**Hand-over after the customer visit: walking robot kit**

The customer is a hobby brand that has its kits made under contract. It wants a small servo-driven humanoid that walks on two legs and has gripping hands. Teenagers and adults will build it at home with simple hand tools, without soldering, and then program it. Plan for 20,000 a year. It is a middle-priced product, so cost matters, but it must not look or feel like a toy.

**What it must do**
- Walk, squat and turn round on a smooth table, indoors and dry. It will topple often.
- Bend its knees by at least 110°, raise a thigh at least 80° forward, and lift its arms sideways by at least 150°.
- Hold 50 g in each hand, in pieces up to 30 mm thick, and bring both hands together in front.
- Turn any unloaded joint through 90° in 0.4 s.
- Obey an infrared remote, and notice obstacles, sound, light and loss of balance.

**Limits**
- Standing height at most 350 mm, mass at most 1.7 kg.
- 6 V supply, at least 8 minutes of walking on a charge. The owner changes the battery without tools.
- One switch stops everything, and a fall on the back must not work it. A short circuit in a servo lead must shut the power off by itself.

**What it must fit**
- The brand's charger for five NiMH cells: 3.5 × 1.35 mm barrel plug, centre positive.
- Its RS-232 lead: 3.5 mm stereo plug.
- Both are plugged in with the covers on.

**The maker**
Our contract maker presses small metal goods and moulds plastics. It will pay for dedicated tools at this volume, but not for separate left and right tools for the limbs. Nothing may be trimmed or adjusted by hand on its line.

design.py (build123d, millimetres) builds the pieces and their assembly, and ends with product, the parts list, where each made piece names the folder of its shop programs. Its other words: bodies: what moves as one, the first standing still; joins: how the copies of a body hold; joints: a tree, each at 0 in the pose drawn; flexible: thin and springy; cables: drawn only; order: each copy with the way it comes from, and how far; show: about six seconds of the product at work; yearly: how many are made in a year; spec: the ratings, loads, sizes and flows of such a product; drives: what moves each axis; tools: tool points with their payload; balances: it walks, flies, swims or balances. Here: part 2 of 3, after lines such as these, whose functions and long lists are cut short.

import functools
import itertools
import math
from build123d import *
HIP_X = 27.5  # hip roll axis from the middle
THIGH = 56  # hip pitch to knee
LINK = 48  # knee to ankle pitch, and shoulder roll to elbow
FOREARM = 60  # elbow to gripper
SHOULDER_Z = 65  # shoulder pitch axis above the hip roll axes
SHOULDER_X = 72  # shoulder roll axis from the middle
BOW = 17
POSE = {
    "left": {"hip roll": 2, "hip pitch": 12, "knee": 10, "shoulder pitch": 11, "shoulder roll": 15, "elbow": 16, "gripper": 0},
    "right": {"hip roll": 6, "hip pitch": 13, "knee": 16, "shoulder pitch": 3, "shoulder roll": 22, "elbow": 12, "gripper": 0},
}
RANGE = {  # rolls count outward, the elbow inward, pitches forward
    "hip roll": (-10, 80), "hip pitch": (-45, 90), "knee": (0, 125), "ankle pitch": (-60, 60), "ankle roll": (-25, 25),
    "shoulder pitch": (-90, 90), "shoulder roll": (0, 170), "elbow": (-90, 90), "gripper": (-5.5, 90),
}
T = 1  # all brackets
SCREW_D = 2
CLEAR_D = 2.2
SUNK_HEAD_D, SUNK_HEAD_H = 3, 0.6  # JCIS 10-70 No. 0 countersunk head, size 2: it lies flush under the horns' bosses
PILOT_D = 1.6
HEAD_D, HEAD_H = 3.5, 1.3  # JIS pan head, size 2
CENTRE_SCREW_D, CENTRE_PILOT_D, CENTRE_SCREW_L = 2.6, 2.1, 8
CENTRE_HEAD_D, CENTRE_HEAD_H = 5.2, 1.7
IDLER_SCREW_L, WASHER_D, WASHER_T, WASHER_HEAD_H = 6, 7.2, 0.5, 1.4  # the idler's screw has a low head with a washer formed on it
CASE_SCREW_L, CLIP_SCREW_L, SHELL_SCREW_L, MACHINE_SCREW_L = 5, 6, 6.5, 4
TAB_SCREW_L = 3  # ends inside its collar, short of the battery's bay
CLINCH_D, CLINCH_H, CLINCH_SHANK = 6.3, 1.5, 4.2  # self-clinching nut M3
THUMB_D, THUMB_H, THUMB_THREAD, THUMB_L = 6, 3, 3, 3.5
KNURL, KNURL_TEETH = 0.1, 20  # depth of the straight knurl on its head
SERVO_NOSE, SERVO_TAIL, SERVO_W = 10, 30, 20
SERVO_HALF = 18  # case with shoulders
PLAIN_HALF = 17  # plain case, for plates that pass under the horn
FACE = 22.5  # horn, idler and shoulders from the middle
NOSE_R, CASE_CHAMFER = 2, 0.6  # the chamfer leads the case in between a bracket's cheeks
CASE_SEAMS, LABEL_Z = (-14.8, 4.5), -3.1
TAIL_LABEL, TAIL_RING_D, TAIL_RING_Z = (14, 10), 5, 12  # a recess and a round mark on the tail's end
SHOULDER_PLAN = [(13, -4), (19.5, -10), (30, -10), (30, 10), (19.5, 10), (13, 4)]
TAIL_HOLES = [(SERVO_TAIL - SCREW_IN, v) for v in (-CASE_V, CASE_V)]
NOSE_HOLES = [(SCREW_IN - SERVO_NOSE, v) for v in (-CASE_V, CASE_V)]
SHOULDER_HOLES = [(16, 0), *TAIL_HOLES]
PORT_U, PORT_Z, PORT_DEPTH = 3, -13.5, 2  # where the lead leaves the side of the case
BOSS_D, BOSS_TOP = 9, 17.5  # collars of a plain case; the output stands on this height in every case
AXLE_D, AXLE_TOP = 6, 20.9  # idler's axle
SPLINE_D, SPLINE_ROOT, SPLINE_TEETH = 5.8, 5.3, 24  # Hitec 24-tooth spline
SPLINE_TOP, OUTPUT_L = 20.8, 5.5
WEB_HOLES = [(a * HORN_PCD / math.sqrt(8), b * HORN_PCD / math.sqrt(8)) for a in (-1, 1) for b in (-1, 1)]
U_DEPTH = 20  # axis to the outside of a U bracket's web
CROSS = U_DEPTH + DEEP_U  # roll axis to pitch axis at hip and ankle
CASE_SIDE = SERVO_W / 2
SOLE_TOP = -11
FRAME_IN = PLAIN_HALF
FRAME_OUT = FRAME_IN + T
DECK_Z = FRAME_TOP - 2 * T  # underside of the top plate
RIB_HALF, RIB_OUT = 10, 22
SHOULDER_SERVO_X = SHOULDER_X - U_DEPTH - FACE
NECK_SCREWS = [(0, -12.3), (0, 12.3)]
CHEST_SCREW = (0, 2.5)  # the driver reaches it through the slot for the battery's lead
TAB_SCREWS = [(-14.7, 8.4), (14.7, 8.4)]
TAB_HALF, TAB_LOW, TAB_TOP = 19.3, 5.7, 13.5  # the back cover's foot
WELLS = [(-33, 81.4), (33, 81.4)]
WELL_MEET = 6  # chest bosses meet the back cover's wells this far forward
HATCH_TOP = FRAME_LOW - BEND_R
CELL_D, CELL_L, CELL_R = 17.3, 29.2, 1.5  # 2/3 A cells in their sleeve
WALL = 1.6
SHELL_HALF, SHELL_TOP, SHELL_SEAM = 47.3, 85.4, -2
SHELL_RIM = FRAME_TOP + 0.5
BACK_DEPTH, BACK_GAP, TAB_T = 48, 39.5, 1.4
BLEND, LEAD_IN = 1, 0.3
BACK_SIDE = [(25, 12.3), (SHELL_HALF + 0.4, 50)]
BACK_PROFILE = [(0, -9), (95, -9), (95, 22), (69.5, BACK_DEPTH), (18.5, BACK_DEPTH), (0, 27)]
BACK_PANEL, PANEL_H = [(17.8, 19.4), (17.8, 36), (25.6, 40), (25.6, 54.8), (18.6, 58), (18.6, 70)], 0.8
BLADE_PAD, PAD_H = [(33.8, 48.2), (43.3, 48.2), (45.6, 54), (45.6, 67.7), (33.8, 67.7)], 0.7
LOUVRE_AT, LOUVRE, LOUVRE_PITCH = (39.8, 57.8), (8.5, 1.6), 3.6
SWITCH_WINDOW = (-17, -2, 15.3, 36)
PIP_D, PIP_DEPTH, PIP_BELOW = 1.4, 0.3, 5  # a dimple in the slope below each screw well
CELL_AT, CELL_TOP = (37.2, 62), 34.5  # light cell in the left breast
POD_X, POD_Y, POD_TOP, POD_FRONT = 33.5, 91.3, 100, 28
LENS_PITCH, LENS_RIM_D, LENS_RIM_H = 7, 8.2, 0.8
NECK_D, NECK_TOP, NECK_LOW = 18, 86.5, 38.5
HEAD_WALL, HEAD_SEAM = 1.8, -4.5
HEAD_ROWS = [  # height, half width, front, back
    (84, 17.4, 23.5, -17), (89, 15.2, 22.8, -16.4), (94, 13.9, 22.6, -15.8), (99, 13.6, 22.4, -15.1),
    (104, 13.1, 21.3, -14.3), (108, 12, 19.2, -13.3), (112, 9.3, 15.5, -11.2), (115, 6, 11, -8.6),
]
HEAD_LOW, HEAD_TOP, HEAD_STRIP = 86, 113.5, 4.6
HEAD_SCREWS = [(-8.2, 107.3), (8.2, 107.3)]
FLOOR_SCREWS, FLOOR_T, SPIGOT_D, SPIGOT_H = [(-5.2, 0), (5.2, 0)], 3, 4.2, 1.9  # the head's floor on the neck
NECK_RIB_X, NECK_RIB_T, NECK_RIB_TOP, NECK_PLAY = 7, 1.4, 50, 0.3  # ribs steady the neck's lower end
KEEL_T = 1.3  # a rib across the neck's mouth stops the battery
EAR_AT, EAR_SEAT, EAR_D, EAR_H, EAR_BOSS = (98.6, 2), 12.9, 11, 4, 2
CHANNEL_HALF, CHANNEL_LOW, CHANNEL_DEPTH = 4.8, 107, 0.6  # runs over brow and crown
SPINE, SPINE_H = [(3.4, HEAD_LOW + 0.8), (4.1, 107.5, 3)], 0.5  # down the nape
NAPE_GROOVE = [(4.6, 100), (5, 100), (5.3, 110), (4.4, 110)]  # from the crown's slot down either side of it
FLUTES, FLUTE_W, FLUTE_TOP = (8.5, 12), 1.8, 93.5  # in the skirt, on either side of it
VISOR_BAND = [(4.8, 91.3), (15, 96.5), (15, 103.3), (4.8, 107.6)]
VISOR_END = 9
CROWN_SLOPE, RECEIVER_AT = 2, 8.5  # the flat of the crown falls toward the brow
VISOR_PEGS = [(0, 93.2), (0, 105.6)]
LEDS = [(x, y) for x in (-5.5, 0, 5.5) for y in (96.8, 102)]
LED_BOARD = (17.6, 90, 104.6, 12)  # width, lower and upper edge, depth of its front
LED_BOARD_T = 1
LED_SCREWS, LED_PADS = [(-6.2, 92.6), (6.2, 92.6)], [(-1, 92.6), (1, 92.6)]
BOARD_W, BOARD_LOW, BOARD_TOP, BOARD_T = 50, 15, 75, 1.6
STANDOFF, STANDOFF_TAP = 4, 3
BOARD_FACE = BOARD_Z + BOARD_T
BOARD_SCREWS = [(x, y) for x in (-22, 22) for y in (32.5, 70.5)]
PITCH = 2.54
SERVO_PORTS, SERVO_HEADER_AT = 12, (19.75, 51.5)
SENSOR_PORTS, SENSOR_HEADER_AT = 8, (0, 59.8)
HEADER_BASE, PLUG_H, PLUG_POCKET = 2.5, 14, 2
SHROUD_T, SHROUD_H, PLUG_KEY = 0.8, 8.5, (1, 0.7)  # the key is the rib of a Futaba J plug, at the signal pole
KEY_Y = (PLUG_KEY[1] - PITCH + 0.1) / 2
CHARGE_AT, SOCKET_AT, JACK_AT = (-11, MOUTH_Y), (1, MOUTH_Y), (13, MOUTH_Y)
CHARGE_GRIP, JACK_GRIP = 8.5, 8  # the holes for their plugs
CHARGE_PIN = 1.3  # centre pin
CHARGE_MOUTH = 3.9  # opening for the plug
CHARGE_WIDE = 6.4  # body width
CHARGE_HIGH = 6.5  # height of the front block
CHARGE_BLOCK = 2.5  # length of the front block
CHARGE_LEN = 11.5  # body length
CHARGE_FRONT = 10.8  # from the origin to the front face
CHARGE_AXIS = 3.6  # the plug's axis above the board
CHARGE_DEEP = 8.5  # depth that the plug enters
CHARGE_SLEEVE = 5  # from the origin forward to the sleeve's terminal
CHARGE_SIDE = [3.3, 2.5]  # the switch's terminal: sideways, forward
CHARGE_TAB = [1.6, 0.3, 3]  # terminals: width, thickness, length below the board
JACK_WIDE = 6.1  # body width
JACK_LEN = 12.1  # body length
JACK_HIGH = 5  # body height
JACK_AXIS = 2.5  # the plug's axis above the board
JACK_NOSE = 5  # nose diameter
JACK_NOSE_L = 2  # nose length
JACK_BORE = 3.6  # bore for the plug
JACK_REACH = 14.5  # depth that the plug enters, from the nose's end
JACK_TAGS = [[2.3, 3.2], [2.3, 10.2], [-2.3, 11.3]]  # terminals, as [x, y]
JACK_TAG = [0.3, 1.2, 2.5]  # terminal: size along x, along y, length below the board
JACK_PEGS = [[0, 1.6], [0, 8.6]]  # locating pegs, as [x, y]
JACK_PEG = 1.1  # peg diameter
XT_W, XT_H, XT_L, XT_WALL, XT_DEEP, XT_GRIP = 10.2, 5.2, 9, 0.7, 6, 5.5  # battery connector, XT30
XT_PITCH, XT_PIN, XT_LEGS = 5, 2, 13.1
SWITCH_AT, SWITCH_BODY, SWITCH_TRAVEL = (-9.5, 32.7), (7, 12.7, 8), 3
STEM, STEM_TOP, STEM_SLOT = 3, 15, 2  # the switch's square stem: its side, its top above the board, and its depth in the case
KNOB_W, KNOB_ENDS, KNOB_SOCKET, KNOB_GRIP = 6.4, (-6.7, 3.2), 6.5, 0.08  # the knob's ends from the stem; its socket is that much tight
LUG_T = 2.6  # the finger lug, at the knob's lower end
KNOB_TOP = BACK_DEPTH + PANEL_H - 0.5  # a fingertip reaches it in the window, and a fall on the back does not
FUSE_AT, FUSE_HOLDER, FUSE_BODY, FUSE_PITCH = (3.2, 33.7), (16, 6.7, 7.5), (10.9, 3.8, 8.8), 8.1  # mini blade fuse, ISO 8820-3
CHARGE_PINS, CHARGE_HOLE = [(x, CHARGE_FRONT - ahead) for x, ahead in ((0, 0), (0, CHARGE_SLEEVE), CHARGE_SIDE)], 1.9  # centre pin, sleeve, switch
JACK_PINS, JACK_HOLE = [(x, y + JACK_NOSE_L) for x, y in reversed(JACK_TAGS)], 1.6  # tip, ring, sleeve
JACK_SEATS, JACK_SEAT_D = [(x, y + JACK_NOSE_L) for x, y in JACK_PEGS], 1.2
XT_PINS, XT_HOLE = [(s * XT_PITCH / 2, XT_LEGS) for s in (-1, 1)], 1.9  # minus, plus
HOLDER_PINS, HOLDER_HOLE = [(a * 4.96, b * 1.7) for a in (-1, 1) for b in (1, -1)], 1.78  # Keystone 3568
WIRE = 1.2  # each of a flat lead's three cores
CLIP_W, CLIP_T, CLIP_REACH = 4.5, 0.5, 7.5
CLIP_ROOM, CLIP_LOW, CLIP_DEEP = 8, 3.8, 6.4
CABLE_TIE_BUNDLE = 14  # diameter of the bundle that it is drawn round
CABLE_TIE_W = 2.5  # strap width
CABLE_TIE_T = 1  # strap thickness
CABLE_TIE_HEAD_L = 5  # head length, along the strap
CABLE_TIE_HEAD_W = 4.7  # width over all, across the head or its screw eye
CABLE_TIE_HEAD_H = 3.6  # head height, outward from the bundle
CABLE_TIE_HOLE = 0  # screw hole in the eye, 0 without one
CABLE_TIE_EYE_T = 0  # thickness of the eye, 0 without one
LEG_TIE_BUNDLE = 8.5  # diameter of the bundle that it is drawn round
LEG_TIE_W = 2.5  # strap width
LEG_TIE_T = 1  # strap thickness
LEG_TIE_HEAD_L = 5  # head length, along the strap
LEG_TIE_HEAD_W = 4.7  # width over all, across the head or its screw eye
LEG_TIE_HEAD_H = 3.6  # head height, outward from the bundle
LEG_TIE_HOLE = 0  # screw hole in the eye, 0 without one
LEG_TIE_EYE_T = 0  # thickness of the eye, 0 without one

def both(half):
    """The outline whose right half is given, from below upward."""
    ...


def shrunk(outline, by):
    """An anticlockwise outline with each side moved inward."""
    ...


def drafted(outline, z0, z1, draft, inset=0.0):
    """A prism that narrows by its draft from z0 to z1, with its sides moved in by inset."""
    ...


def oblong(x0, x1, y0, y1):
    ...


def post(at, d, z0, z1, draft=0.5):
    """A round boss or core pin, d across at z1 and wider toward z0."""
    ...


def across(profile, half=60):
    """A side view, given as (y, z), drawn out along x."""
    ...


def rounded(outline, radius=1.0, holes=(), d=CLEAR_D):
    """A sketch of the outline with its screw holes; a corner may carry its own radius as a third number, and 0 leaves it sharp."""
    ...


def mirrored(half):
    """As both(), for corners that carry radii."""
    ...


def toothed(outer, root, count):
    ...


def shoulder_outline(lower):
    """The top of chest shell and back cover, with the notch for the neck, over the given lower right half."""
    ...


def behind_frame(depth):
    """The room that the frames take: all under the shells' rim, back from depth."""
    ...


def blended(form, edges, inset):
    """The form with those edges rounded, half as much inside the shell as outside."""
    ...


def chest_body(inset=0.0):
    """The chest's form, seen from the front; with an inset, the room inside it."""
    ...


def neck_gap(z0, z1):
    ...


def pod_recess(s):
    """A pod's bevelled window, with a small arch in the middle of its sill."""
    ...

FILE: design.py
def make_chest_shell():
    room = chest_body(WALL)
    with BuildPart() as shell:
        add(chest_body())
        add(room, mode=Mode.SUBTRACT)
        add(neck_gap(SHELL_SEAM - 1, 26), mode=Mode.SUBTRACT)
        for s in (-1, 1):
            add(post((s * CELL_AT[0], CELL_AT[1]), 7.4, CELL_TOP - 1.6, CELL_TOP, 15))
            add(drafted(oblong(s * POD_X - 10.3, s * POD_X + 10.3, POD_Y - 4.9, POD_Y + 4.9), POD_FRONT - 1.6, POD_FRONT - 3.5, 3))
            add(pod_recess(s), mode=Mode.SUBTRACT)
        with BuildSketch(Plane.XY.offset(POD_FRONT - 2)):  # a rim round both lenses
            with Locations((POD_X - LENS_PITCH / 2, POD_Y), (POD_X + LENS_PITCH / 2, POD_Y)):
                Circle(LENS_RIM_D / 2)
        extrude(amount=LENS_RIM_H)
        with BuildSketch(Plane.XY.offset(POD_FRONT - 4)):  # the distance sensor looks out of the left pod
            with Locations((POD_X - LENS_PITCH / 2, POD_Y), (POD_X + LENS_PITCH / 2, POD_Y)):
                Circle(3.1)
            with Locations((POD_X, POD_Y)):
                Rectangle(LENS_PITCH, 3.6)
        extrude(amount=4, mode=Mode.SUBTRACT)
        with Locations((*CELL_AT, CELL_TOP)):
            Hole(2.6, 4)
        for at in WELLS:
            add(post(at, 4, 28.3, WELL_MEET))
            add(post(at, PILOT_D, WELL_MEET, WELL_MEET + 7.5), mode=Mode.SUBTRACT)
        add(post(CHEST_SCREW, 4.2, 27, RIB_OUT))
        add(post(CHEST_SCREW, PILOT_D, RIB_OUT, RIB_OUT + 4.6), mode=Mode.SUBTRACT)
    return shell.part


def back_body(inset=0.0):
    """The back cover's form, seen from behind."""
    form = drafted(shoulder_outline(BACK_SIDE), -SHELL_SEAM - bool(inset), BACK_DEPTH + 2, 0.8, inset) & across(shrunk(BACK_PROFILE, inset))
    sides = [edge for edge in form.edges() if edge.center().Z > -SHELL_SEAM + 1 and abs(edge.center().X) > BACK_SIDE[0][0] - 2 and edge.center().Y < SHELL_TOP - 0.3 - inset]
    return blended(form, [edge for edge in sides if abs(edge.center().X) > SHELL_HALF - 4 or edge.center().Y < SHELL_RIM], inset)


def back_notches():
    """Where the rim stands off the frame: a gap in each side for the leads, and one below for the battery's plug."""
    side = [(23, FRAME_OUT - 2), (64, FRAME_OUT - 2), (62, 38), (31, 38)]
    return [Pos(s * 50, 0, 0) * across(side, 25) for s in (-1, 1)] + [drafted(oblong(SOCKET_AT[0] - 6, SOCKET_AT[0] + 6, 11.3, 17), FRAME_OUT - 2, BOARD_FACE + XT_H + 1.5, 1)]


def plug_holes():
    """Through the cover's underside, for the plugs of the charger and the PC"""
    return [Solid.make_cylinder(d / 2, 30, Plane((x, y + 1, BOARD_FACE + axis), z_dir=(0, -1, 0)))
            for (x, y), axis, d in ((CHARGE_AT, CHARGE_AXIS, CHARGE_GRIP), (JACK_AT, JACK_AXIS, JACK_GRIP))]


def well(at, grow=0.0):
    return post(at, 4.1 + 2 * grow, 42, -WELL_MEET + 2 - grow)


def make_back_cover():
    with BuildPart() as cover:
        add(back_body())
        ridge, crease = Vector(BACK_PROFILE[2]), Vector(BACK_PROFILE[3])  # the panel runs out in the slope over the shoulders
        add(drafted(both(BACK_PANEL), BACK_DEPTH, BACK_DEPTH + PANEL_H, 25) & across([(0, ridge.Y), tuple(ridge)[:2], tuple(crease * 2 - ridge)[:2], (0, 2 * crease.Y - ridge.Y)]))
        for s in (-1, 1):  # a pad with three louvres on each shoulder blade
            extrude(Pos(0, 0, BACK_DEPTH) * rounded([(s * x, y) for x, y in BLADE_PAD][::s], 1.5), PAD_H, taper=30)
            with BuildSketch(Plane.XY.offset(BACK_DEPTH + PAD_H)):
                with Locations((s * LOUVRE_AT[0], LOUVRE_AT[1])):
                    with GridLocations(1, LOUVRE_PITCH, 1, 3):
                        SlotOverall(*LOUVRE)
            extrude(amount=-PAD_H, mode=Mode.SUBTRACT)
        add(back_body(WALL), mode=Mode.SUBTRACT)
        add(drafted(both([(x, min(y, crease.X - 0.6)) for x, y in BACK_PANEL]), BACK_DEPTH - WALL, BACK_DEPTH - WALL + PANEL_H - 0.1, 45, 1), mode=Mode.SUBTRACT)
        add(behind_frame(FRAME_OUT), mode=Mode.SUBTRACT)
        add(neck_gap(-SHELL_SEAM - 1, BACK_GAP), mode=Mode.SUBTRACT)
        with BuildSketch(Plane.XY.offset(FRAME_OUT)):  # the foot that is screwed to the frame
            add(rounded(both([(TAB_HALF, TAB_LOW), (TAB_HALF, TAB_TOP)]), 1))
            with Locations(*TAB_SCREWS):
                Circle(CLEAR_D / 2, mode=Mode.SUBTRACT)
        extrude(amount=TAB_T)
        for opening in (*back_notches(), *plug_holes()):
            add(opening, mode=Mode.SUBTRACT)
        with BuildSketch(Plane.XY.offset(40)):  # the window over the power switch
            add(rounded(oblong(*SWITCH_WINDOW), 1))
        extrude(amount=10, mode=Mode.SUBTRACT)
        for at in WELLS:
            add(post(at, 6.3, 40, -WELL_MEET) & (back_body(WALL / 2) + Pos(*at, -2) * Box(8, 8, 10, mode=Mode.PRIVATE)))
            add(well(at), mode=Mode.SUBTRACT)
            with Locations((*at, -WELL_MEET)):
                Cylinder(CLEAR_D / 2, 6, mode=Mode.SUBTRACT)
            add(post((at[0], at[1] - PIP_BELOW), PIP_D, BACK_DEPTH, BACK_GAP, 1) - across(shrunk(BACK_PROFILE, PIP_DEPTH)), mode=Mode.SUBTRACT)
    return cover.part


def head_section(row, inset):
    """The head's outline at one height: a flat strip in front and behind, and cheeks that are widest at the seam."""
    y, half, front, back = row[0], row[1] - inset, row[2] - inset, row[3] + inset
    strip = HEAD_STRIP * (row[1] / HEAD_ROWS[3][1]) ** 0.5 - inset * 0.3
    edges = [Edge.make_line((-strip, y, z), (strip, y, z)) for z in (front, back)]
    for s in (-1, 1):
        for z, full in ((front, 0.72), (back, 0.6)):
            depth = z - HEAD_SEAM
            edges.append(Edge.make_bezier((s * half, y, HEAD_SEAM), (s * (half - 0.03 * abs(depth) * full), y, HEAD_SEAM + depth * full),
                                          (s * (strip + (half - strip) * 0.6), y, HEAD_SEAM + depth * 0.87), (s * strip, y, z)))
    return Wire(edges)


@functools.cache
def head_body(inset=0.0):
    """The head's form, seen from the front; with an inset, the room inside it, open below."""
    steep = (1.05, 1.05, 1, 1, 1.05, 1.1, 1.25, 1.4)
    form = Solid.make_loft([head_section(row, inset * k) for row, k in zip(HEAD_ROWS, steep)])
    top, low = HEAD_TOP - inset, HEAD_LOW - (inset > 0)
    return form & across([(low, HEAD_SEAM), (low + 0.6, 30), (top - (30 - HEAD_SEAM) * math.tan(math.radians(CROWN_SLOPE)), 30), (top, HEAD_SEAM), (top - 1, -25), (low + 0.4, -25)])


def head_half(way):
    return Pos(0, 100, HEAD_SEAM + way * 20) * Box(60, 60, 40, mode=Mode.PRIVATE)


def visor_band(grow=0.0):
    return drafted(both(VISOR_BAND), VISOR_END - grow, 30, 0, -grow)


def crown_channel():
    return drafted(oblong(-CHANNEL_HALF, CHANNEL_HALF, CHANNEL_LOW, HEAD_TOP + 2), -20, 30, 0) - head_body(CHANNEL_DEPTH)


def ear_cores():
    """Seats for the ears, each round a boss with a pilot hole."""
    cores = []
    for s in (-1, 1):
        seat = Plane((s * EAR_SEAT, *EAR_AT), z_dir=(s, 0, 0))
        cores.append(Solid.make_cylinder(EAR_D / 2 + 0.2, 4, seat) - Solid.make_cylinder(2.2, EAR_BOSS, seat) + Solid.make_cylinder(PILOT_D / 2, 7, seat.offset(-4)))
    return cores


def upright(at, d, low, top):
    """A round form of the head that stands along the neck's axis."""
    return Solid.make_cylinder(d / 2, top - low, Plane((at[0], low, at[1]), z_dir=(0, 1, 0)))


def floor_pins():
    return [upright(at, PILOT_D, NECK_TOP - SPIGOT_H, NECK_TOP + FLOOR_T + 0.2) for at in FLOOR_SCREWS]


def make_head_front():
    middle = head_body(HEAD_WALL / 2)
    with BuildPart() as head:
        add(head_body() - head_body(HEAD_WALL))
        for x, y in HEAD_SCREWS:  # bosses that run into the wall
            add((post((x, y), 4, 22, HEAD_SEAM) + drafted(oblong(*sorted((x, 2 * x)), y - 2.1, y + 3), 22, HEAD_SEAM, 0.6)) & middle)
        for x, y in LED_SCREWS:
            add((post((x, y), 4, 24, LED_BOARD[3]) + drafted(oblong(x - 1.9, x + 1.9, NECK_TOP + 1, y), 24, LED_BOARD[3], 0.6)) & middle)
        floor = NECK_TOP + FLOOR_T
        add(head_body() & across([(HEAD_LOW - 1, HEAD_SEAM), (HEAD_LOW - 1, 30), (floor + 0.4, 30), (floor - 0.1, HEAD_SEAM)]))
        add(upright((0, 0), NECK_D + 0.6, HEAD_LOW - 1, NECK_TOP), mode=Mode.SUBTRACT)  # its seat on the neck
        for at in FLOOR_SCREWS:
            add(upright(at, SPIGOT_D, NECK_TOP - SPIGOT_H, NECK_TOP))
        for s in (-1, 1):  # pads for the ears' screws
            add(drafted(oblong(s * 11.4 - 1.5, s * 11.4 + 1.5, EAR_AT[0] - 2.2, EAR_AT[0] + 2.2), 20, HEAD_SEAM + 2.5, 0.6) & middle)
            add(Solid.make_cylinder(2.2, EAR_BOSS + 1, Plane((s * (EAR_SEAT - 1), *EAR_AT), z_dir=(s, 0, 0))))
        add(head_half(1), mode=Mode.INTERSECT)
        add(visor_band(0.2) - head_body(0.6), mode=Mode.SUBTRACT)
        add(crown_channel(), mode=Mode.SUBTRACT)
        add(drafted(oblong(-0.2, 0.2, VISOR_BAND[-1][1] + 0.5, HEAD_TOP), 13, 30, 0) - head_body(CHANNEL_DEPTH + 0.25), mode=Mode.SUBTRACT)  # a seam up the brow
        for at in LEDS:
            add(Solid.make_cylinder(1.7, 12, Plane((*at, 14))), mode=Mode.SUBTRACT)
        for at in VISOR_PEGS:
            add(Solid.make_cylinder(0.9, 12, Plane((*at, 14))), mode=Mode.SUBTRACT)
        for at in HEAD_SCREWS:
            add(post(at, PILOT_D, HEAD_SEAM, HEAD_SEAM + 6), mode=Mode.SUBTRACT)
        for at in LED_SCREWS:
            add(post(at, PILOT_D, LED_BOARD[3], LED_BOARD[3] + 4.6), mode=Mode.SUBTRACT)
        for core in (*ear_cores(), *floor_pins()):
            add(core, mode=Mode.SUBTRACT)
    return head.part


def head_well(at, grow=0.0):
    return post(at, 3.9 + 2 * grow, -18, HEAD_SEAM - 2 + grow)


def crown_slot():
    return drafted(oblong(-CHANNEL_HALF - 0.2, CHANNEL_HALF + 0.2, 109, 116), -18, -7, 1)


def make_head_back():
    with BuildPart() as head:
        add(head_body() - head_body(HEAD_WALL))
        for at in HEAD_SCREWS:
            add(post(at, 6, -18, HEAD_SEAM) & head_body(HEAD_WALL / 2))
        add(extrude(Pos(0, 0, -20) * rounded(mirrored(SPINE), 0.5), 10, dir=(0, 0, 1), mode=Mode.PRIVATE) & (head_body(-SPINE_H) - head_body(HEAD_WALL / 2)))
        add(head_half(-1), mode=Mode.INTERSECT)
        for at in HEAD_SCREWS:
            add(head_well(at), mode=Mode.SUBTRACT)
            add(Solid.make_cylinder(CLEAR_D / 2, 4, Plane((*at, HEAD_SEAM - 3))), mode=Mode.SUBTRACT)
        add(crown_slot(), mode=Mode.SUBTRACT)
        add(crown_channel() & Pos(0, HEAD_TOP, HEAD_SEAM) * Box(20, 6, 6, mode=Mode.PRIVATE), mode=Mode.SUBTRACT)
        for x, s in itertools.product(FLUTES, (-1, 1)):
            flute = [(s * x - FLUTE_W / 2, HEAD_LOW - 1), (s * x + FLUTE_W / 2, HEAD_LOW - 1), (s * (x - 1) + 0.3, FLUTE_TOP), (s * (x - 1) - 0.3, FLUTE_TOP)]
            add(drafted(flute, -20, HEAD_SEAM - 1, 0) - head_body(0.35), mode=Mode.SUBTRACT)
        for s in (-1, 1):
            add(drafted([(s * x, y) for x, y in NAPE_GROOVE][::s], -20, HEAD_SEAM - 1, 0) - head_body(0.35), mode=Mode.SUBTRACT)
        with BuildSketch(Plane.XY.offset(-20)) as grooves:  # louvres down the nape
            with Locations((0, 98)):
                with GridLocations(1, 2.5, 1, 6):
                    SlotOverall(5.4, 1)
        add(extrude(grooves.sketch, 8, mode=Mode.PRIVATE) - head_body(0.1), mode=Mode.SUBTRACT)
    return head.part


def make_visor():
    with BuildPart() as visor:
        add((head_body(-0.5) - head_body(0.6)) & visor_band())
        for at in VISOR_PEGS:
            add((Solid.make_cylinder(0.8, 12, Plane((*at, 14))) & head_body()) - head_body(2.4))
    return visor.part


def make_ear():
    """A cap on the head's side; z = 0 is its seat."""
    r = EAR_D / 2
    with BuildPart() as ear:
        with BuildSketch(Plane.XZ):
            Polygon((CLEAR_D / 2, EAR_BOSS), (r - 1.4, EAR_BOSS), (r - 1.3, 0), (r, 0), (r - 0.1, EAR_H - 1), (r - 1.6, EAR_H),
                    (2.4, EAR_H), (2.2, EAR_H - 0.5), (CLEAR_D / 2, EAR_H - 0.5), align=None)
        revolve(axis=Axis.Z)
    return ear.part


def neck_body(inset=0.0):
    low = NECK_LOW - bool(inset)
    return drafted(oblong(-10, 10, -15.9, 15.9), low, DECK_Z - inset, 0.6, inset) + post((0, 0), NECK_D - 2 * inset, DECK_Z - 3, NECK_TOP - inset, 1)


def make_neck():
    """A keel crosses its mouth from end wall to end wall, 0.4 over the top cell's crown, and keeps the battery down."""
    side, rear, front = (face - NECK_PLAY for face in (SHOULDER_SERVO_X - PLAIN_HALF - T, FRAME_IN, RIB_OUT - T))
    half, cup = NECK_RIB_T / 2, NECK_TOP - SPIGOT_H - WALL
    with BuildPart() as neck:
        add(neck_body())
        for rib in (oblong(-side, side, -half, half), *(oblong(x - half, x + half, -rear, front) for x in (-NECK_RIB_X, NECK_RIB_X))):
            add(drafted(rib, NECK_LOW, NECK_RIB_TOP, 0.6))
        add(neck_body(WALL), mode=Mode.SUBTRACT)
        add(drafted(oblong(-KEEL_T / 2, KEEL_T / 2, -FRAME_IN, FRAME_IN), NECK_LOW, NECK_TOP, -0.5) & neck_body(WALL / 2))
        for at in FLOOR_SCREWS:  # cups for the head's spigots, tied to the keel
            add(post(at, SPIGOT_D + 2 * WALL, NECK_TOP - 1, cup) & neck_body(WALL / 2))
            add(drafted(oblong(*sorted((0, at[0])), -SPIGOT_D / 2, SPIGOT_D / 2), NECK_TOP - 1, cup, 0.5))
        for at in NECK_SCREWS:
            add(post(at, 4.4, DECK_Z - 1, DECK_Z - 6))
        with Locations(*[(x, y, DECK_Z) for x, y in NECK_SCREWS]):
            Hole(PILOT_D / 2, 4.8)
        with Locations(*[(x, y, NECK_TOP) for x, y in FLOOR_SCREWS]):
            CounterBoreHole(CLEAR_D / 2, SPIGOT_D / 2 + 0.15, SPIGOT_H, SPIGOT_H + WALL)
    return neck.part


def make_switch_knob():
    """Pressed on the switch's stem down to the socket's floor; z = 0 is its underside.
    Its ribbed lug stands in the middle of the back cover's window: a fingertip has 5.5 behind it at "off", and 9.5 before it at "on"."""
    low, high = KNOB_ENDS
    top, deck, side = KNOB_TOP - BOARD_FACE - STEM_TOP + KNOB_SOCKET, KNOB_SOCKET + WALL, (STEM - KNOB_GRIP) / 2
    front = low + top * math.tan(math.radians(1))
    back = front + LUG_T
    with BuildPart() as knob:
        add(drafted(oblong(-KNOB_W / 2, KNOB_W / 2, low, high), 0, top, 1))
        add(across([(back, top), (back + 0.2, deck + 1), (back + 1.2, deck), (high, deck), (high, top)]), mode=Mode.SUBTRACT)
        with BuildSketch():
            Rectangle(2 * side, 2 * side)
        extrude(amount=KNOB_SOCKET, mode=Mode.SUBTRACT)
        add(drafted(oblong(-side, side, -side, side), 0, LEAD_IN, 45, -LEAD_IN / math.sqrt(2)), mode=Mode.SUBTRACT)
        add(drafted(oblong(WALL - KNOB_W / 2, KNOB_W / 2 - WALL, low + WALL, -side - WALL), 0, KNOB_SOCKET, 1), mode=Mode.SUBTRACT)  # cored out under the lug
        with Locations((0, front + LUG_T / 2, top)):
            with GridLocations(1, 1, 1, 2):
                Box(2 * KNOB_W, 0.4, 0.5, mode=Mode.SUBTRACT)
    return knob.part


def make_thumbscrew():
    """Headed and knurled; its origin is the face that bears."""
    with BuildPart() as screw:
        Cylinder(THUMB_D / 2, THUMB_H, align=(Align.CENTER, Align.CENTER, Align.MIN))
        fillet(screw.edges().group_by(Axis.Z)[-1], 0.4)
        with BuildSketch():
            Polygon(*toothed(THUMB_D + 2 * KNURL, THUMB_D - 2 * KNURL, KNURL_TEETH), align=None)
        extrude(amount=THUMB_H, mode=Mode.INTERSECT)
        Cylinder(THUMB_THREAD / 2, THUMB_L, align=(Align.CENTER, Align.CENTER, Align.MAX))
    return screw.part


# ================================================================ circuit boards
BOARD_OUTLINE = both([(BOARD_W / 2 - 3, BOARD_LOW), (BOARD_W / 2, BOARD_LOW + 4), (BOARD_W / 2, BOARD_TOP)])


def make_controller():
    """Seen from behind, in the torso's (across, height); its underside is z = 0."""
    with BuildPart() as board:
        with BuildSketch():
            Polygon(*BOARD_OUTLINE, align=None)
            with Locations(*BOARD_SCREWS):
                Circle(CLEAR_D / 2, mode=Mode.SUBTRACT)
            for at, pins, d in ((CHARGE_AT, CHARGE_PINS, CHARGE_HOLE), (JACK_AT, JACK_PINS, JACK_HOLE), (JACK_AT, JACK_SEATS, JACK_SEAT_D),
                                (SOCKET_AT, XT_PINS, XT_HOLE), (FUSE_AT, HOLDER_PINS, HOLDER_HOLE)):
                with Locations(at), Locations(*pins):
                    Circle(d / 2, mode=Mode.SUBTRACT)
        extrude(amount=BOARD_T)
    return board.part


def make_led_board():
    """Seen from the front, in the torso's (across, height)."""
    width, low, top, _ = LED_BOARD
    with BuildPart() as board:
        with BuildSketch():
            Polygon(*oblong(-width / 2, width / 2, low, top), align=None)
            with Locations(*LED_SCREWS):
                Circle(CLEAR_D / 2, mode=Mode.SUBTRACT)
        extrude(amount=LED_BOARD_T)
    return board.part


# ================================================================ bought parts
def case_plan(inset=0.0):
    corners = shrunk(oblong(-SERVO_NOSE, SERVO_TAIL, -CASE_SIDE, CASE_SIDE), inset)
    return rounded([(x, y, (NOSE_R if x < 0 else 1) - inset) for x, y in corners])

def servo_case(shouldered, axle=True):
    """HSR-8498HB: motor, four spur stages, two ball bearings, potentiometer and board lie inside, undrawn."""
    half, top = (SERVO_HALF, FACE) if shouldered else (PLAIN_HALF, PLAIN_HALF)
    middle, length = (SERVO_TAIL - SERVO_NOSE) / 2, SERVO_TAIL + SERVO_NOSE
    with BuildPart() as case:
        extrude(case_plan(), half, both=True)
        if shouldered:
            extrude(rounded([(*corner, 1 if corner[0] == SERVO_TAIL else 0) for corner in SHOULDER_PLAN]), top, both=True)
        chamfer(case.edges().group_by(Axis.Z)[0] + case.edges().group_by(Axis.Z)[-1], CASE_CHAMFER)
        if shouldered:
            with Locations((0, 0, half)):  # a well for the horn's hub
                Hole(BOSS_D / 2 + 0.2, half - BOSS_TOP)
        else:
            with Locations((0, 0, BOSS_TOP)):
                Cylinder(BOSS_D / 2, BOSS_TOP + SERVO_HALF, align=(Align.CENTER, Align.CENTER, Align.MAX))
            chamfer(case.edges().group_by(Axis.Z)[0] + case.edges().group_by(Axis.Z)[-1], 0.2)
        with BuildSketch(*[Plane.XY.offset(z) for z in CASE_SEAMS]):  # seams between top, middle and bottom case
            add(case_plan(-0.5))
            add(case_plan(0.25), mode=Mode.SUBTRACT)
        extrude(amount=0.3, mode=Mode.SUBTRACT)
        for s in (-1, 1):  # the label's recess, and a port for the lead on either side
            with Locations((middle, s * CASE_SIDE, LABEL_Z)):
                Box(length - 5, 0.4, 10, mode=Mode.SUBTRACT)
            with Locations((PORT_U, s * CASE_SIDE, PORT_Z)):
                Box(3 * WIRE + 1.4, 2 * PORT_DEPTH, WIRE + 1.2, mode=Mode.SUBTRACT)
        with BuildSketch(Plane.YZ.offset(SERVO_TAIL)):
            with Locations((0, LABEL_Z)):
                Rectangle(*TAIL_LABEL)
            with Locations((0, TAIL_RING_Z)):
                Circle(TAIL_RING_D / 2)
        extrude(amount=-0.2, mode=Mode.SUBTRACT)
        if axle:
            with Locations((0, 0, -half)):
                Cylinder(AXLE_D / 2, AXLE_TOP - half, align=(Align.CENTER, Align.CENTER, Align.MAX))
            with Locations((0, 0, -AXLE_TOP)):
                Cylinder(CENTRE_PILOT_D / 2, 2 * IDLER_SCREW_L + 2, mode=Mode.SUBTRACT)
        with Locations((0, 0, BOSS_TOP)):
            Hole(SPLINE_D / 2 + 0.05, OUTPUT_L + 0.05)
        with Locations(*[(u, v, s * top) for u, v in (SHOULDER_HOLES if shouldered else TAIL_HOLES + NOSE_HOLES) for s in (-1, 1)]):
            Cylinder(PILOT_D / 2, 2 * CASE_SCREW_L + 1, mode=Mode.SUBTRACT)
    return case.part


def make_servo():
    return servo_case(True)


def make_plain_servo():
    return servo_case(False)


def make_shoulder_servo():
    return servo_case(False, axle=False)


def make_servo_output():
    with BuildPart() as output:
        with BuildSketch(Plane.XY.offset(BOSS_TOP)):
            Circle(SPLINE_D / 2)
        extrude(amount=-OUTPUT_L)
        with BuildSketch(Plane.XY.offset(BOSS_TOP)):
            Polygon(*toothed(SPLINE_D - 0.02, SPLINE_ROOT - 0.02, SPLINE_TEETH), align=None)
        extrude(amount=SPLINE_TOP - BOSS_TOP)
        with Locations((0, 0, SPLINE_TOP)):
            Hole(CENTRE_PILOT_D / 2, CENTRE_SCREW_L - 0.3)
    return output.part


def pan_screw(d, length, head=HEAD_D, high=HEAD_H, pointed=True):
    """JIS cross-recessed pan head; the origin is the face that bears."""
    with BuildPart() as screw:
        with BuildSketch(Plane.XZ):
            with BuildLine():
                tip = (0.35 * d, 0.2 * d) if pointed else (0.4 * d, 0.1 * d)
                Polyline((0.28 * head, high), (0, high), (0, -length), (tip[0], -length), (d / 2, tip[1] - length), (d / 2, 0), (head / 2, 0), (head / 2, 0.45 * high))
                ThreePointArc((head / 2, 0.45 * high), (0.43 * head, 0.8 * high), (0.28 * head, high))
            make_face()
        revolve(axis=Axis.Z)
        with BuildSketch(Plane.XY.offset(high)):
            Rectangle(d, d / 4)
            Rectangle(d / 4, d)
        extrude(amount=-0.7 * high, mode=Mode.SUBTRACT)
    return screw.part


def make_case_screw():
    return pan_screw(SCREW_D, CASE_SCREW_L)


def make_sunk_screw():
    """Countersunk; the origin is the top of its head."""
    r, rim = SCREW_D / 2, SUNK_HEAD_D / 2
    with BuildPart() as screw:
        with BuildSketch(Plane.XZ):
            Polygon((0, 0), (0, -CASE_SCREW_L), (0.7 * r, -CASE_SCREW_L), (r, 0.4 - CASE_SCREW_L), (r, -SUNK_HEAD_H), (rim, rim - r - SUNK_HEAD_H), (rim, 0), align=None)
        revolve(axis=Axis.Z)
        with BuildSketch():
            Rectangle(0.9 * SCREW_D, SCREW_D / 4)
            Rectangle(SCREW_D / 4, 0.9 * SCREW_D)
        extrude(amount=-0.5, mode=Mode.SUBTRACT)
    return screw.part


def make_shell_screw():
    return pan_screw(SCREW_D, SHELL_SCREW_L)


def make_clip_screw():
    return pan_screw(SCREW_D, CLIP_SCREW_L, head=4.8)


def make_centre_screw():
    return pan_screw(CENTRE_SCREW_D, CENTRE_SCREW_L, CENTRE_HEAD_D, CENTRE_HEAD_H)


def make_idler_screw():
    with BuildPart() as screw:
        add(pan_screw(CENTRE_SCREW_D, IDLER_SCREW_L, CENTRE_HEAD_D, WASHER_HEAD_H))
        with BuildSketch():
            Circle(WASHER_D / 2)
            Circle(CENTRE_HEAD_D / 2 - 0.5, mode=Mode.SUBTRACT)
        extrude(amount=WASHER_T)
    return screw.part


def make_machine_screw():
    return pan_screw(SCREW_D, MACHINE_SCREW_L, pointed=False)


def make_tab_screw():
    return pan_screw(SCREW_D, TAB_SCREW_L, pointed=False)


def make_nut():
    with BuildPart() as nut:
        with BuildSketch():
            RegularPolygon(2, 6, major_radius=False)
            Circle(SCREW_D / 2, mode=Mode.SUBTRACT)
        extrude(amount=1.6)
    return nut.part


def make_clinch_nut():
    with BuildPart() as nut:
        Cylinder(CLINCH_D / 2, CLINCH_H, align=(Align.CENTER, Align.CENTER, Align.MIN))
        Cylinder(CLINCH_SHANK / 2, T - 0.1, align=(Align.CENTER, Align.CENTER, Align.MAX))
        Cylinder(THUMB_THREAD / 2, 4 * CLINCH_H, mode=Mode.SUBTRACT)
    return nut.part


def make_standoff():
    with BuildPart() as standoff:
        with BuildSketch():
            RegularPolygon(2, 6, major_radius=False)
        extrude(amount=STANDOFF)
        Cylinder(SCREW_D / 2, 3, align=(Align.CENTER, Align.CENTER, Align.MAX))
        with Locations((0, 0, STANDOFF)):
            Hole(SCREW_D / 2, STANDOFF_TAP)
    return standoff.part


def strap_clip(width, high):
    """A clear strap clip: its screw is at the origin, and its loop lies toward +x."""
    with BuildPart() as clip:
        with BuildSketch(Plane.XZ):
            with Locations((CLIP_REACH, high / 2 + CLIP_T)):
                RectangleRounded(width + 2 * CLIP_T, high + 2 * CLIP_T, 1 + CLIP_T)
            Polygon(*oblong(-2.5, CLIP_REACH - width / 2 + 1, 0, 2 * CLIP_T), align=None)
            with Locations((CLIP_REACH, high / 2 + CLIP_T)):
                RectangleRounded(width, high, 1, mode=Mode.SUBTRACT)
        extrude(amount=CLIP_W / 2, both=True)
        Cylinder(CLEAR_D / 2, 4 * CLIP_T, mode=Mode.SUBTRACT)
    return clip.part


def make_clip():
    return strap_clip(CLIP_ROOM, CLIP_LOW)


def make_deep_clip():
    return strap_clip(CLIP_ROOM, CLIP_DEEP)


def make_cable_tie_tie():
    r = CABLE_TIE_BUNDLE / 2
    with BuildPart() as tie:
        with Locations((-r - CABLE_TIE_T / 2, 0, -r - CABLE_TIE_HEAD_H / 2)):
            Box(CABLE_TIE_HEAD_L, CABLE_TIE_HEAD_W, CABLE_TIE_HEAD_H)
            fillet(tie.edges().filter_by(Axis.Z), CABLE_TIE_HEAD_L / 5)
            fillet(tie.faces().sort_by(Axis.Z)[0].edges(), CABLE_TIE_T / 3)
            Box(CABLE_TIE_T * 2, CABLE_TIE_W + 0.6, CABLE_TIE_HEAD_H, mode=Mode.SUBTRACT)  # the slot for the tail
            Box(CABLE_TIE_T, CABLE_TIE_W, CABLE_TIE_HEAD_H)  # the tail, cut flush
        with BuildSketch(Plane.XZ):  # the strap leaves the head sideways and comes back down into it
            Circle(r + CABLE_TIE_T)
            with Locations((-(r + CABLE_TIE_T) / 2, -(r + CABLE_TIE_T) / 2)):
                Rectangle(r + CABLE_TIE_T, r + CABLE_TIE_T)
            Circle(r, mode=Mode.SUBTRACT)
            with Locations((-r / 2, -r / 2)):
                Rectangle(r, r, mode=Mode.SUBTRACT)
        extrude(amount=CABLE_TIE_W / 2, both=True)
        if CABLE_TIE_HOLE:  # the screw eye below the head, its back flush with the head's side, so that the tail runs along the wall
            with BuildSketch(Plane((-r - CABLE_TIE_T / 2 - CABLE_TIE_HEAD_L / 2, 0, -r - CABLE_TIE_HEAD_H - CABLE_TIE_HOLE), (0, 1, 0), (1, 0, 0))):
                Circle(CABLE_TIE_HOLE)
                with Locations((0, CABLE_TIE_HOLE / 2 + 0.5)):
                    Rectangle(1.4 * CABLE_TIE_HOLE, CABLE_TIE_HOLE + 1)
                Circle(CABLE_TIE_HOLE / 2, mode=Mode.SUBTRACT)
            extrude(amount=CABLE_TIE_EYE_T)
    return tie.part


def make_leg_tie_tie():
    r = LEG_TIE_BUNDLE / 2
    with BuildPart() as tie:
        with Locations((-r - LEG_TIE_T / 2, 0, -r - LEG_TIE_HEAD_H / 2)):
            Box(LEG_TIE_HEAD_L, LEG_TIE_HEAD_W, LEG_TIE_HEAD_H)
            fillet(tie.edges().filter_by(Axis.Z), LEG_TIE_HEAD_L / 5)
            fillet(tie.faces().sort_by(Axis.Z)[0].edges(), LEG_TIE_T / 3)
            Box(LEG_TIE_T * 2, LEG_TIE_W + 0.6, LEG_TIE_HEAD_H, mode=Mode.SUBTRACT)  # the slot for the tail
            Box(LEG_TIE_T, LEG_TIE_W, LEG_TIE_HEAD_H)  # the tail, cut flush
        with BuildSketch(Plane.XZ):  # the strap leaves the head sideways and comes back down into it
            Circle(r + LEG_TIE_T)
            with Locations((-(r + LEG_TIE_T) / 2, -(r + LEG_TIE_T) / 2)):
                Rectangle(r + LEG_TIE_T, r + LEG_TIE_T)
            Circle(r, mode=Mode.SUBTRACT)
            with Locations((-r / 2, -r / 2)):
                Rectangle(r, r, mode=Mode.SUBTRACT)
        extrude(amount=LEG_TIE_W / 2, both=True)
        if LEG_TIE_HOLE:  # the screw eye below the head, its back flush with the head's side, so that the tail runs along the wall
            with BuildSketch(Plane((-r - LEG_TIE_T / 2 - LEG_TIE_HEAD_L / 2, 0, -r - LEG_TIE_HEAD_H - LEG_TIE_HOLE), (0, 1, 0), (1, 0, 0))):
                Circle(LEG_TIE_HOLE)
                with Locations((0, LEG_TIE_HOLE / 2 + 0.5)):
                    Rectangle(1.4 * LEG_TIE_HOLE, LEG_TIE_HOLE + 1)
                Circle(LEG_TIE_HOLE / 2, mode=Mode.SUBTRACT)
            extrude(amount=LEG_TIE_EYE_T)
    return tie.part


BATTERY_CELLS = [(s * CELL_D / 2, HATCH_TOP + CELL_D * k) for s in (-1, 1) for k in (0.5, 1.5)] + [(0, HATCH_TOP + CELL_D * (1.5 + math.sqrt(0.75)))]


def make_battery():
    """Five cells in a shrink sleeve, seen from behind."""
    with BuildPart() as battery:
        with Locations(*BATTERY_CELLS):
            Cylinder(CELL_D / 2 - 0.01, CELL_L)
        fillet(battery.edges().filter_by(GeomType.CIRCLE), CELL_R)
        with BuildSketch():
            Polygon(*[BATTERY_CELLS[k] for k in (0, 2, 3, 4, 1)], align=None)
            offset(amount=CELL_D / 2 - 2)
        extrude(amount=CELL_L / 2, both=True)
    return battery.part


def header(ports):
    """Three rows of pins at 2.54 in a shroud; the ports run along y, and each has a keyway at its signal pin, toward -x."""
    wide, long = 3 * PITCH + 0.2, ports * PITCH + 0.1
    with BuildPart() as strip:
        Box(wide + 2 * SHROUD_T, long + 2 * SHROUD_T, SHROUD_H, align=(Align.CENTER, Align.CENTER, Align.MIN))
        with Locations((0, 0, HEADER_BASE)):
            Box(wide, long, SHROUD_H, align=(Align.CENTER, Align.CENTER, Align.MIN), mode=Mode.SUBTRACT)
            with GridLocations(PITCH, PITCH, 3, ports):
                Box(0.64, 0.64, 6, align=(Align.CENTER, Align.CENTER, Align.MIN))
        with Locations((-wide / 2, KEY_Y, HEADER_BASE)):
            with GridLocations(1, PITCH, 1, ports):
                Box(4 * SHROUD_T, PLUG_KEY[1] + 0.2, SHROUD_H, align=(Align.CENTER, Align.CENTER, Align.MIN), mode=Mode.SUBTRACT)
    return strip.part


def make_servo_header():
    return header(SERVO_PORTS)


def make_sensor_header():
    return header(SENSOR_PORTS)


def make_plug():
    """Three-pole servo plug at 2.54, Futaba J: signal at the key, then plus, then ground."""
    with BuildPart() as plug:
        Box(3 * PITCH, PITCH - 0.1, PLUG_H, align=(Align.CENTER, Align.CENTER, Align.MIN))
        chamfer(plug.edges().filter_by(Axis.Z).group_by(Axis.Y)[-1], 0.5)
        with Locations((-1.5 * PITCH, KEY_Y, 0)):
            Box(*PLUG_KEY, PLUG_H, align=(Align.MAX, Align.CENTER, Align.MIN))
        with GridLocations(PITCH, PITCH, 3, 1):
            Box(0.62, 0.62, 13, mode=Mode.SUBTRACT)
        with Locations((0, 0, PLUG_H)):
            Box(3 * PITCH - 0.6, WIRE + 0.4, 2 * PLUG_POCKET, mode=Mode.SUBTRACT)
    return plug.part


def make_power_switch():
    """The case; the ends of its slot stop the stem."""
    with BuildPart() as switch:
        Box(*SWITCH_BODY, align=(Align.CENTER, Align.CENTER, Align.MIN))
        with Locations((0, 0, SWITCH_BODY[2])):
            Box(STEM + 0.1, STEM + SWITCH_TRAVEL + 0.04, 2 * STEM_SLOT + 0.1, mode=Mode.SUBTRACT)
    return switch.part


def make_switch_stem():
    """The switch's moving part; z = 0 is the board's face."""
    with BuildPart() as stem:
        with BuildSketch(Plane.XY.offset(STEM_TOP)):
            Rectangle(STEM, STEM)
        extrude(amount=SWITCH_BODY[2] - STEM_SLOT - STEM_TOP)
        chamfer(stem.edges().group_by(Axis.Z)[-1], LEAD_IN)
    return stem.part


def mouth(axis):
    """The plane of a socket's mouth, on the plug's axis; it looks toward -y."""
    return Plane.XZ.shift_origin((0, 0, axis))


def make_charge_body():
    back = CHARGE_LEN - CHARGE_FRONT
    with BuildPart() as body:
        with Locations((0, CHARGE_BLOCK / 2 - CHARGE_FRONT, CHARGE_HIGH / 2)):
            Box(CHARGE_WIDE, CHARGE_BLOCK, CHARGE_HIGH)
        with Locations((0, back, CHARGE_AXIS / 2)):
            Box(CHARGE_WIDE, CHARGE_LEN - 1, CHARGE_AXIS, align=(Align.CENTER, Align.MAX, Align.CENTER))
        with Locations(Location((0, back, CHARGE_AXIS), (90, 0, 0))):
            Cylinder(0.9 * (CHARGE_HIGH - CHARGE_AXIS), CHARGE_LEN - 1, align=(Align.CENTER, Align.CENTER, Align.MIN))  # round back
        with Locations(Location((0, -CHARGE_FRONT, CHARGE_AXIS), (90, 0, 0))):
            Cylinder(CHARGE_MOUTH / 2, CHARGE_DEEP, align=(Align.CENTER, Align.CENTER, Align.MAX), mode=Mode.SUBTRACT)
        side, ahead = CHARGE_SIDE
        with Locations((side, -ahead, 0)):
            Box(2 * CHARGE_TAB[1], CHARGE_TAB[0], 2 * CHARGE_TAB[2], mode=Mode.SUBTRACT)  # room for the switch's terminal
    return body.part


def make_charge_metal():
    wide, thick, long = CHARGE_TAB
    side, ahead = CHARGE_SIDE
    with BuildPart() as metal:
        with Locations(Location((0, CHARGE_DEEP - CHARGE_FRONT, CHARGE_AXIS), (90, 0, 0))):
            Cylinder(CHARGE_PIN / 2, CHARGE_DEEP - 1, align=(Align.CENTER, Align.CENTER, Align.MIN))
            fillet(metal.edges().group_by(Axis.Y)[0], 0.3 * CHARGE_PIN)
        with Locations((0, 0, -long / 2), (0, -CHARGE_SLEEVE, -long / 2)):
            Box(wide, thick, long)
        with Locations((side, -ahead, 0)):
            Box(thick, wide, 2 * long)
    return metal.part


def make_jack_body():
    with BuildPart() as body:
        with Locations((0, JACK_LEN / 2, JACK_HIGH / 2)):
            Box(JACK_WIDE, JACK_LEN, JACK_HIGH)
        chamfer(body.edges().filter_by(Axis.Y).group_by(Axis.Z)[-1], 0.06 * JACK_HIGH)
        with Locations(Location((0, 0, JACK_AXIS), (90, 0, 0))):
            Cylinder(JACK_NOSE / 2, JACK_NOSE_L, align=(Align.CENTER, Align.CENTER, Align.MIN))
        with Locations(Location((0, -JACK_NOSE_L, JACK_AXIS), (90, 0, 0))):
            Cylinder(JACK_BORE / 2, JACK_REACH, align=(Align.CENTER, Align.CENTER, Align.MAX), mode=Mode.SUBTRACT)
        with Locations(*[(x, y, 0) for x, y in JACK_PEGS]):
            Cylinder(JACK_PEG / 2, 1, align=(Align.CENTER, Align.CENTER, Align.MAX))
    return body.part


def make_jack_tags():
    along_x, along_y, long = JACK_TAG
    with BuildPart() as tags:
        with Locations(*[(x, y, 0) for x, y in JACK_TAGS]):
            Box(along_x, along_y, long, align=(Align.CENTER, Align.CENTER, Align.MAX))
    return tags.part


def xt_outline(inset=0.0):
    """An XT30's section: two corners at its minus pole are cut off, as the key."""
    x, y, cut = XT_W / 2, XT_H / 2, 1.5
    return shrunk([(x, -y), (x, y), (cut - x, y), (-x, y - cut), (-x, cut - y), (cut - x, -y)], inset)


def make_battery_socket():
    """XT30 for boards, side entry; the origin lies under its mouth."""
    with BuildPart() as socket:
        with BuildSketch(mouth(XT_H / 2)):
            Polygon(*xt_outline(), align=None)
        extrude(amount=-XT_L)
        with BuildSketch(mouth(XT_H / 2)):
            Polygon(*xt_outline(XT_WALL), align=None)
            with GridLocations(XT_PITCH, 1, 2, 1):
                Circle(XT_PIN / 2, mode=Mode.SUBTRACT)
        extrude(amount=-XT_DEEP, mode=Mode.SUBTRACT)
        with Locations((0, XT_L)):  # its legs
            with GridLocations(XT_PITCH, 1, 2, 1):
                Box(1.6, XT_LEGS - XT_L + 0.8, XT_H / 2 + 0.8, align=(Align.CENTER, Align.MIN, Align.MIN))
    return socket.part


def make_battery_plug():
    with BuildPart() as plug:
        with BuildSketch(mouth(XT_H / 2)):
            Polygon(*xt_outline(), align=None)
        extrude(amount=XT_GRIP)
        with BuildSketch(mouth(XT_H / 2)):
            Polygon(*xt_outline(XT_WALL + 0.05), align=None)
            with GridLocations(XT_PITCH, 1, 2, 1):
                Circle(XT_PIN / 2 - 0.01, mode=Mode.SUBTRACT)
        extrude(amount=0.2 - XT_DEEP)
    return plug.part


def make_fuse_holder():
    with BuildPart() as holder:
        Box(*FUSE_HOLDER, align=(Align.CENTER, Align.CENTER, Align.MIN))
        with Locations((0, 0, FUSE_HOLDER[2])):
            with GridLocations(FUSE_PITCH, 1, 2, 1):
                Box(2.78, 0.78, 14, mode=Mode.SUBTRACT)
    return holder.part


def make_fuse():
    """Its body stands on z = 0, and its two blades point down."""
    with BuildPart() as fuse:
        Box(*FUSE_BODY, align=(Align.CENTER, Align.CENTER, Align.MIN))
        with GridLocations(FUSE_PITCH, 1, 2, 1):
            Box(2.8, 0.8, 6.8, align=(Align.CENTER, Align.CENTER, Align.MAX))
    return fuse.part


def make_gyro():
    """Piezo gyro in a case of two halves, with a ribbed wedge, two trimmers and a lead at either end; it stands on z = 0 with its length along y."""
    with BuildPart() as gyro:
        with BuildSketch(Plane.XZ):
            add(rounded([(-12.3, 0), (12.3, 0), (12.3, 6.6), (5.8, 6.6), (3.4, 9.6), (-1.5, 9.6), (-12.3, 6)], 0.6))
        extrude(amount=15, both=True)
        with BuildSketch(Plane.XY.offset(4.05)):  # the seam
            Rectangle(26, 32)
            Rectangle(24.2, 29.6, mode=Mode.SUBTRACT)
        extrude(amount=0.3, mode=Mode.SUBTRACT)
        with Locations((-13.5, -6, 3.6)):
            Box(3, 7, 3.4)
        with Locations((12.3, 8, 4.2)):
            Box(1.6, 3, 4.6)
        for s in (-1, 1):
            with BuildSketch(Plane.XZ.offset(s * 15)):
                with Locations((0, 4.2)):
                    Circle(3.2)
                    Rectangle(6.4, 0.5, mode=Mode.SUBTRACT)
                    Rectangle(0.5, 6.4, mode=Mode.SUBTRACT)
                with Locations((-8.7, 5.2), (8.7, 5.4)):
                    Rectangle(3, 1)
            extrude(amount=0.4, both=True, mode=Mode.SUBTRACT)
        with Locations((9, 10.5, 6.6), (9, 4.5, 6.6)):
            Hole(1.5, 1)
        with Locations(Location((4.6, 0, 8.1), (0, 51, 0))):
            with GridLocations(1, 3, 1, 9):
                Box(3.2, 1, 0.6, mode=Mode.SUBTRACT)
    return gyro.part


def make_distance_sensor():
    """Infrared sender and receiver on a small block; z = 0 lies on the pod's inside."""
    with BuildPart() as sensor:
        Box(17, 8, 7, align=(Align.CENTER, Align.CENTER, Align.MAX))
        with GridLocations(LENS_PITCH, 1, 2, 1):
            Cylinder(3, 2.2, align=(Align.CENTER, Align.CENTER, Align.MIN))
        with Locations((0, 0, 2.2)):
            with GridLocations(LENS_PITCH, 1, 2, 1):
                Cylinder(2.2, 1.6, mode=Mode.SUBTRACT)
        with Locations((0, 0, 0.3)):
            with GridLocations(LENS_PITCH, 1, 2, 1):
                Sphere(2.1)
    return sensor.part


def make_microphone():
    with BuildPart() as capsule:
        Cylinder(3, 2.2, align=(Align.CENTER, Align.CENTER, Align.MIN))
        with Locations((0, 0, 2.2)):
            Hole(1.5, 0.4)
    return capsule.part


def make_light_cell():
    with BuildPart() as cell:
        Cylinder(2.55, 2.2, align=(Align.CENTER, Align.CENTER, Align.MAX))
    return cell.part


def make_receiver():
    """Infrared receiver in a tin can, with its lens on top."""
    with BuildPart() as receiver:
        Box(6.4, 5.6, 3.6, align=(Align.CENTER, Align.CENTER, Align.MIN))
        with Locations((0, 0, 3.4)):
            Sphere(1.8)
    return receiver.part


# ================================================================ where everything stands
X, Y, Z = Vector(1, 0, 0), Vector(0, 1, 0), Vector(0, 0, 1)
SIDES = {"left": -1, "right": 1}


def seat(frame, x_dir, z_dir, at=(0, 0, 0)):
    return frame * Plane(at, x_dir=x_dir, z_dir=z_dir).location


def spot(frame, *point):
    return (frame * Pos(*point)).position


def way(frame, direction):
    return spot(frame, *direction) - frame.position


def limb_frames(torso, side):
    """Each link's frame, on its joint's axis, and the joint angles; the ankle keeps the sole flat."""
    s, angle, f = SIDES[side], dict(POSE[side]), {}
    f["hip"] = torso * Pos(s * HIP_X, 0, 0) * Rot(0, -s * angle["hip roll"], 0)
    f["thigh"] = f["hip"] * Pos(0, 0, -CROSS) * Rot(angle["hip pitch"], 0, 0)
    f["shin"] = f["thigh"] * Pos(0, 0, -THIGH) * Rot(-angle["knee"], 0, 0)
    angle["ankle pitch"] = math.degrees(math.atan2(-way(f["shin"], Y).Z, way(f["shin"], Z).Z))
    f["ankle"] = f["shin"] * Pos(0, 0, -LINK) * Rot(angle["ankle pitch"], 0, 0)
    angle["ankle roll"] = -s * math.degrees(math.atan2(way(f["ankle"], X).Z, way(f["ankle"], Z).Z))
    f["foot"] = f["ankle"] * Pos(0, 0, -CROSS) * Rot(0, -s * angle["ankle roll"], 0)
    f["shoulder"] = torso * Pos(s * SHOULDER_X, 0, SHOULDER_Z) * Rot(angle["shoulder pitch"], 0, 0)
    f["upper arm"] = f["shoulder"] * Rot(0, -s * angle["shoulder roll"], 0)
    f["forearm"] = f["upper arm"] * Pos(0, 0, -LINK) * Rot(0, s * angle["elbow"], 0)
    f["jaw"] = f["forearm"] * Pos(0, 0, -FOREARM) * Rot(0, -s * angle["gripper"], 0)
    return f, angle


def standing_torso():
    """The torso bowed forward, and leaning sideways just so far that both soles are on the floor."""
    lean = 0.0
    for _ in range(8):
        torso = Rot(0, lean, 0) * Rot(-BOW, 0, 0)
        left, right = (limb_frames(torso, side)[0]["foot"].position for side in SIDES)
        lean += math.degrees(math.atan2(right.Z - left.Z, right.X - left.X))
    return Pos(-(left.X + right.X) / 2, -(left.Y + right.Y) / 2, T - SOLE_TOP - left.Z) * torso


TORSO = standing_torso()
FRONT, REAR = seat(TORSO, -X, Y), seat(TORSO, X, -Y)  # (across, height, depth) as seen from in front and from behind
FLIP = Rot(180, 0, 0)
places, bodies, joins, joints, drives, tools, order, cables = {}, {"torso": []}, [], [], [], [], [], []


def put(piece, body, place):
    """Adds a copy to a body and gives its name."""
    places.setdefault(piece, []).append(place)
    name = f"{piece}-{len(places[piece])}"
    bodies.setdefault(body, []).append(name)
    return name


def step(names, frame=None, direction=None, travel=30):
    names = [names] if isinstance(names, str) else list(names)
    return {"put": names, "from": list(way(frame, direction)), "travel": travel} if frame else {"put": names}


def group(name, steps):
    order.append({"group": name, "steps": steps})
    return f"@{name}"


def screws(piece, body, frame, holes, z):
    """Screws whose heads bear at z of the frame, and point toward its z = 0; gives their step."""
    turn = Rot(0, 0, 0) if z > 0 else FLIP
    return step([put(piece, body, frame * Pos(*hole, z) * turn) for hole in holes], frame, Z if z > 0 else -Z, 12)


def cheek_screws(piece, body, frame, holes, z, clip=None, kind="Cable clip"):
    """Screws through both cheeks of a bracket; clip = (hole, side, angle) lays a cable clip under one of them."""
    steps = []
    for s in (1, -1):
        clipped = clip and clip[1] == s
        steps.append(screws(piece, body, frame, [hole for hole in holes if not (clipped and hole == clip[0])], s * z))
        if clipped:
            place = frame * Pos(*clip[0], s * z) * Rot(0, 0, clip[2]) * (Rot(0, 0, 0) if s > 0 else FLIP)
            steps += [step(put(kind, body, place), place, Z, 12), screws("Clip screw", body, frame, [clip[0]], s * (z + 2 * CLIP_T))]
    return steps


def servo(kind, joint, place, fixed, moving, horn):
    """A servo whose case lies on one body and whose output on the other; horn is the horn's place.
    Gives the names of case and output, the steps for horn and idler, and that for the horn's centre screw."""
    case, output = put(kind, fixed, place), put(kind + " output", moving, horn)
    drives.append({"joint": joint, "by": [case, output], "rated": 0.25, "peak": 0.73, "speed": 300})
    wheels, centres = [step(put("Horn", moving, horn), horn, Z, 10)], [screws("Centre screw", moving, horn, [(0, 0)], FACE)]
    if kind != "Shoulder servo":
        wheels += [step(put("Idler", moving, horn * FLIP), horn, -Z, 10), screws("Idler screw", fixed, place, [(0, 0)], -AXLE_TOP)]
    return [case, output], wheels, centres


def hinge(side, name, on, moves, frame, axis, angles):
    low, high = RANGE[name]
    joints.append({"name": f"{side} {name}", "type": "hinge", "on": on, "moves": moves, "at": list(frame.position), "axis": list(way(frame, axis)),
                   "range": [round(low - angles[name], 1), round(high - angles[name], 1)]})
    other = next(each for each in SIDES if each != side)
    out_of_the_way = {"hip roll": {f"{side} shoulder roll": 110, f"{other} hip roll": 20, f"{other} shoulder roll": 40},
                      "shoulder roll": {f"{side} shoulder pitch": 70}, "elbow": {f"{side} shoulder roll": 70}}
    if name in out_of_the_way:  # a hanging arm lies against the leg, and one leg against the other
        joints[-1]["after"] = out_of_the_way[name]


def cross(name, body, plain, deep):
    """A U bracket and a deep one, screwed web to web."""
    web = plain * Pos(U_DEPTH, 0, 0) * Rot(0, 90, 0)
    first, second = put("U bracket", body, plain), put("Deep bracket", body, deep)
    bolts = screws("Machine screw", body, web, WEB_HOLES, T)
    nuts = [put("Nut", body, web * Pos(*hole, -T) * FLIP) for hole in WEB_HOLES]
    return group(name, [step(first), step(second, web, Z), bolts, step(nuts, web, -Z, 6)])
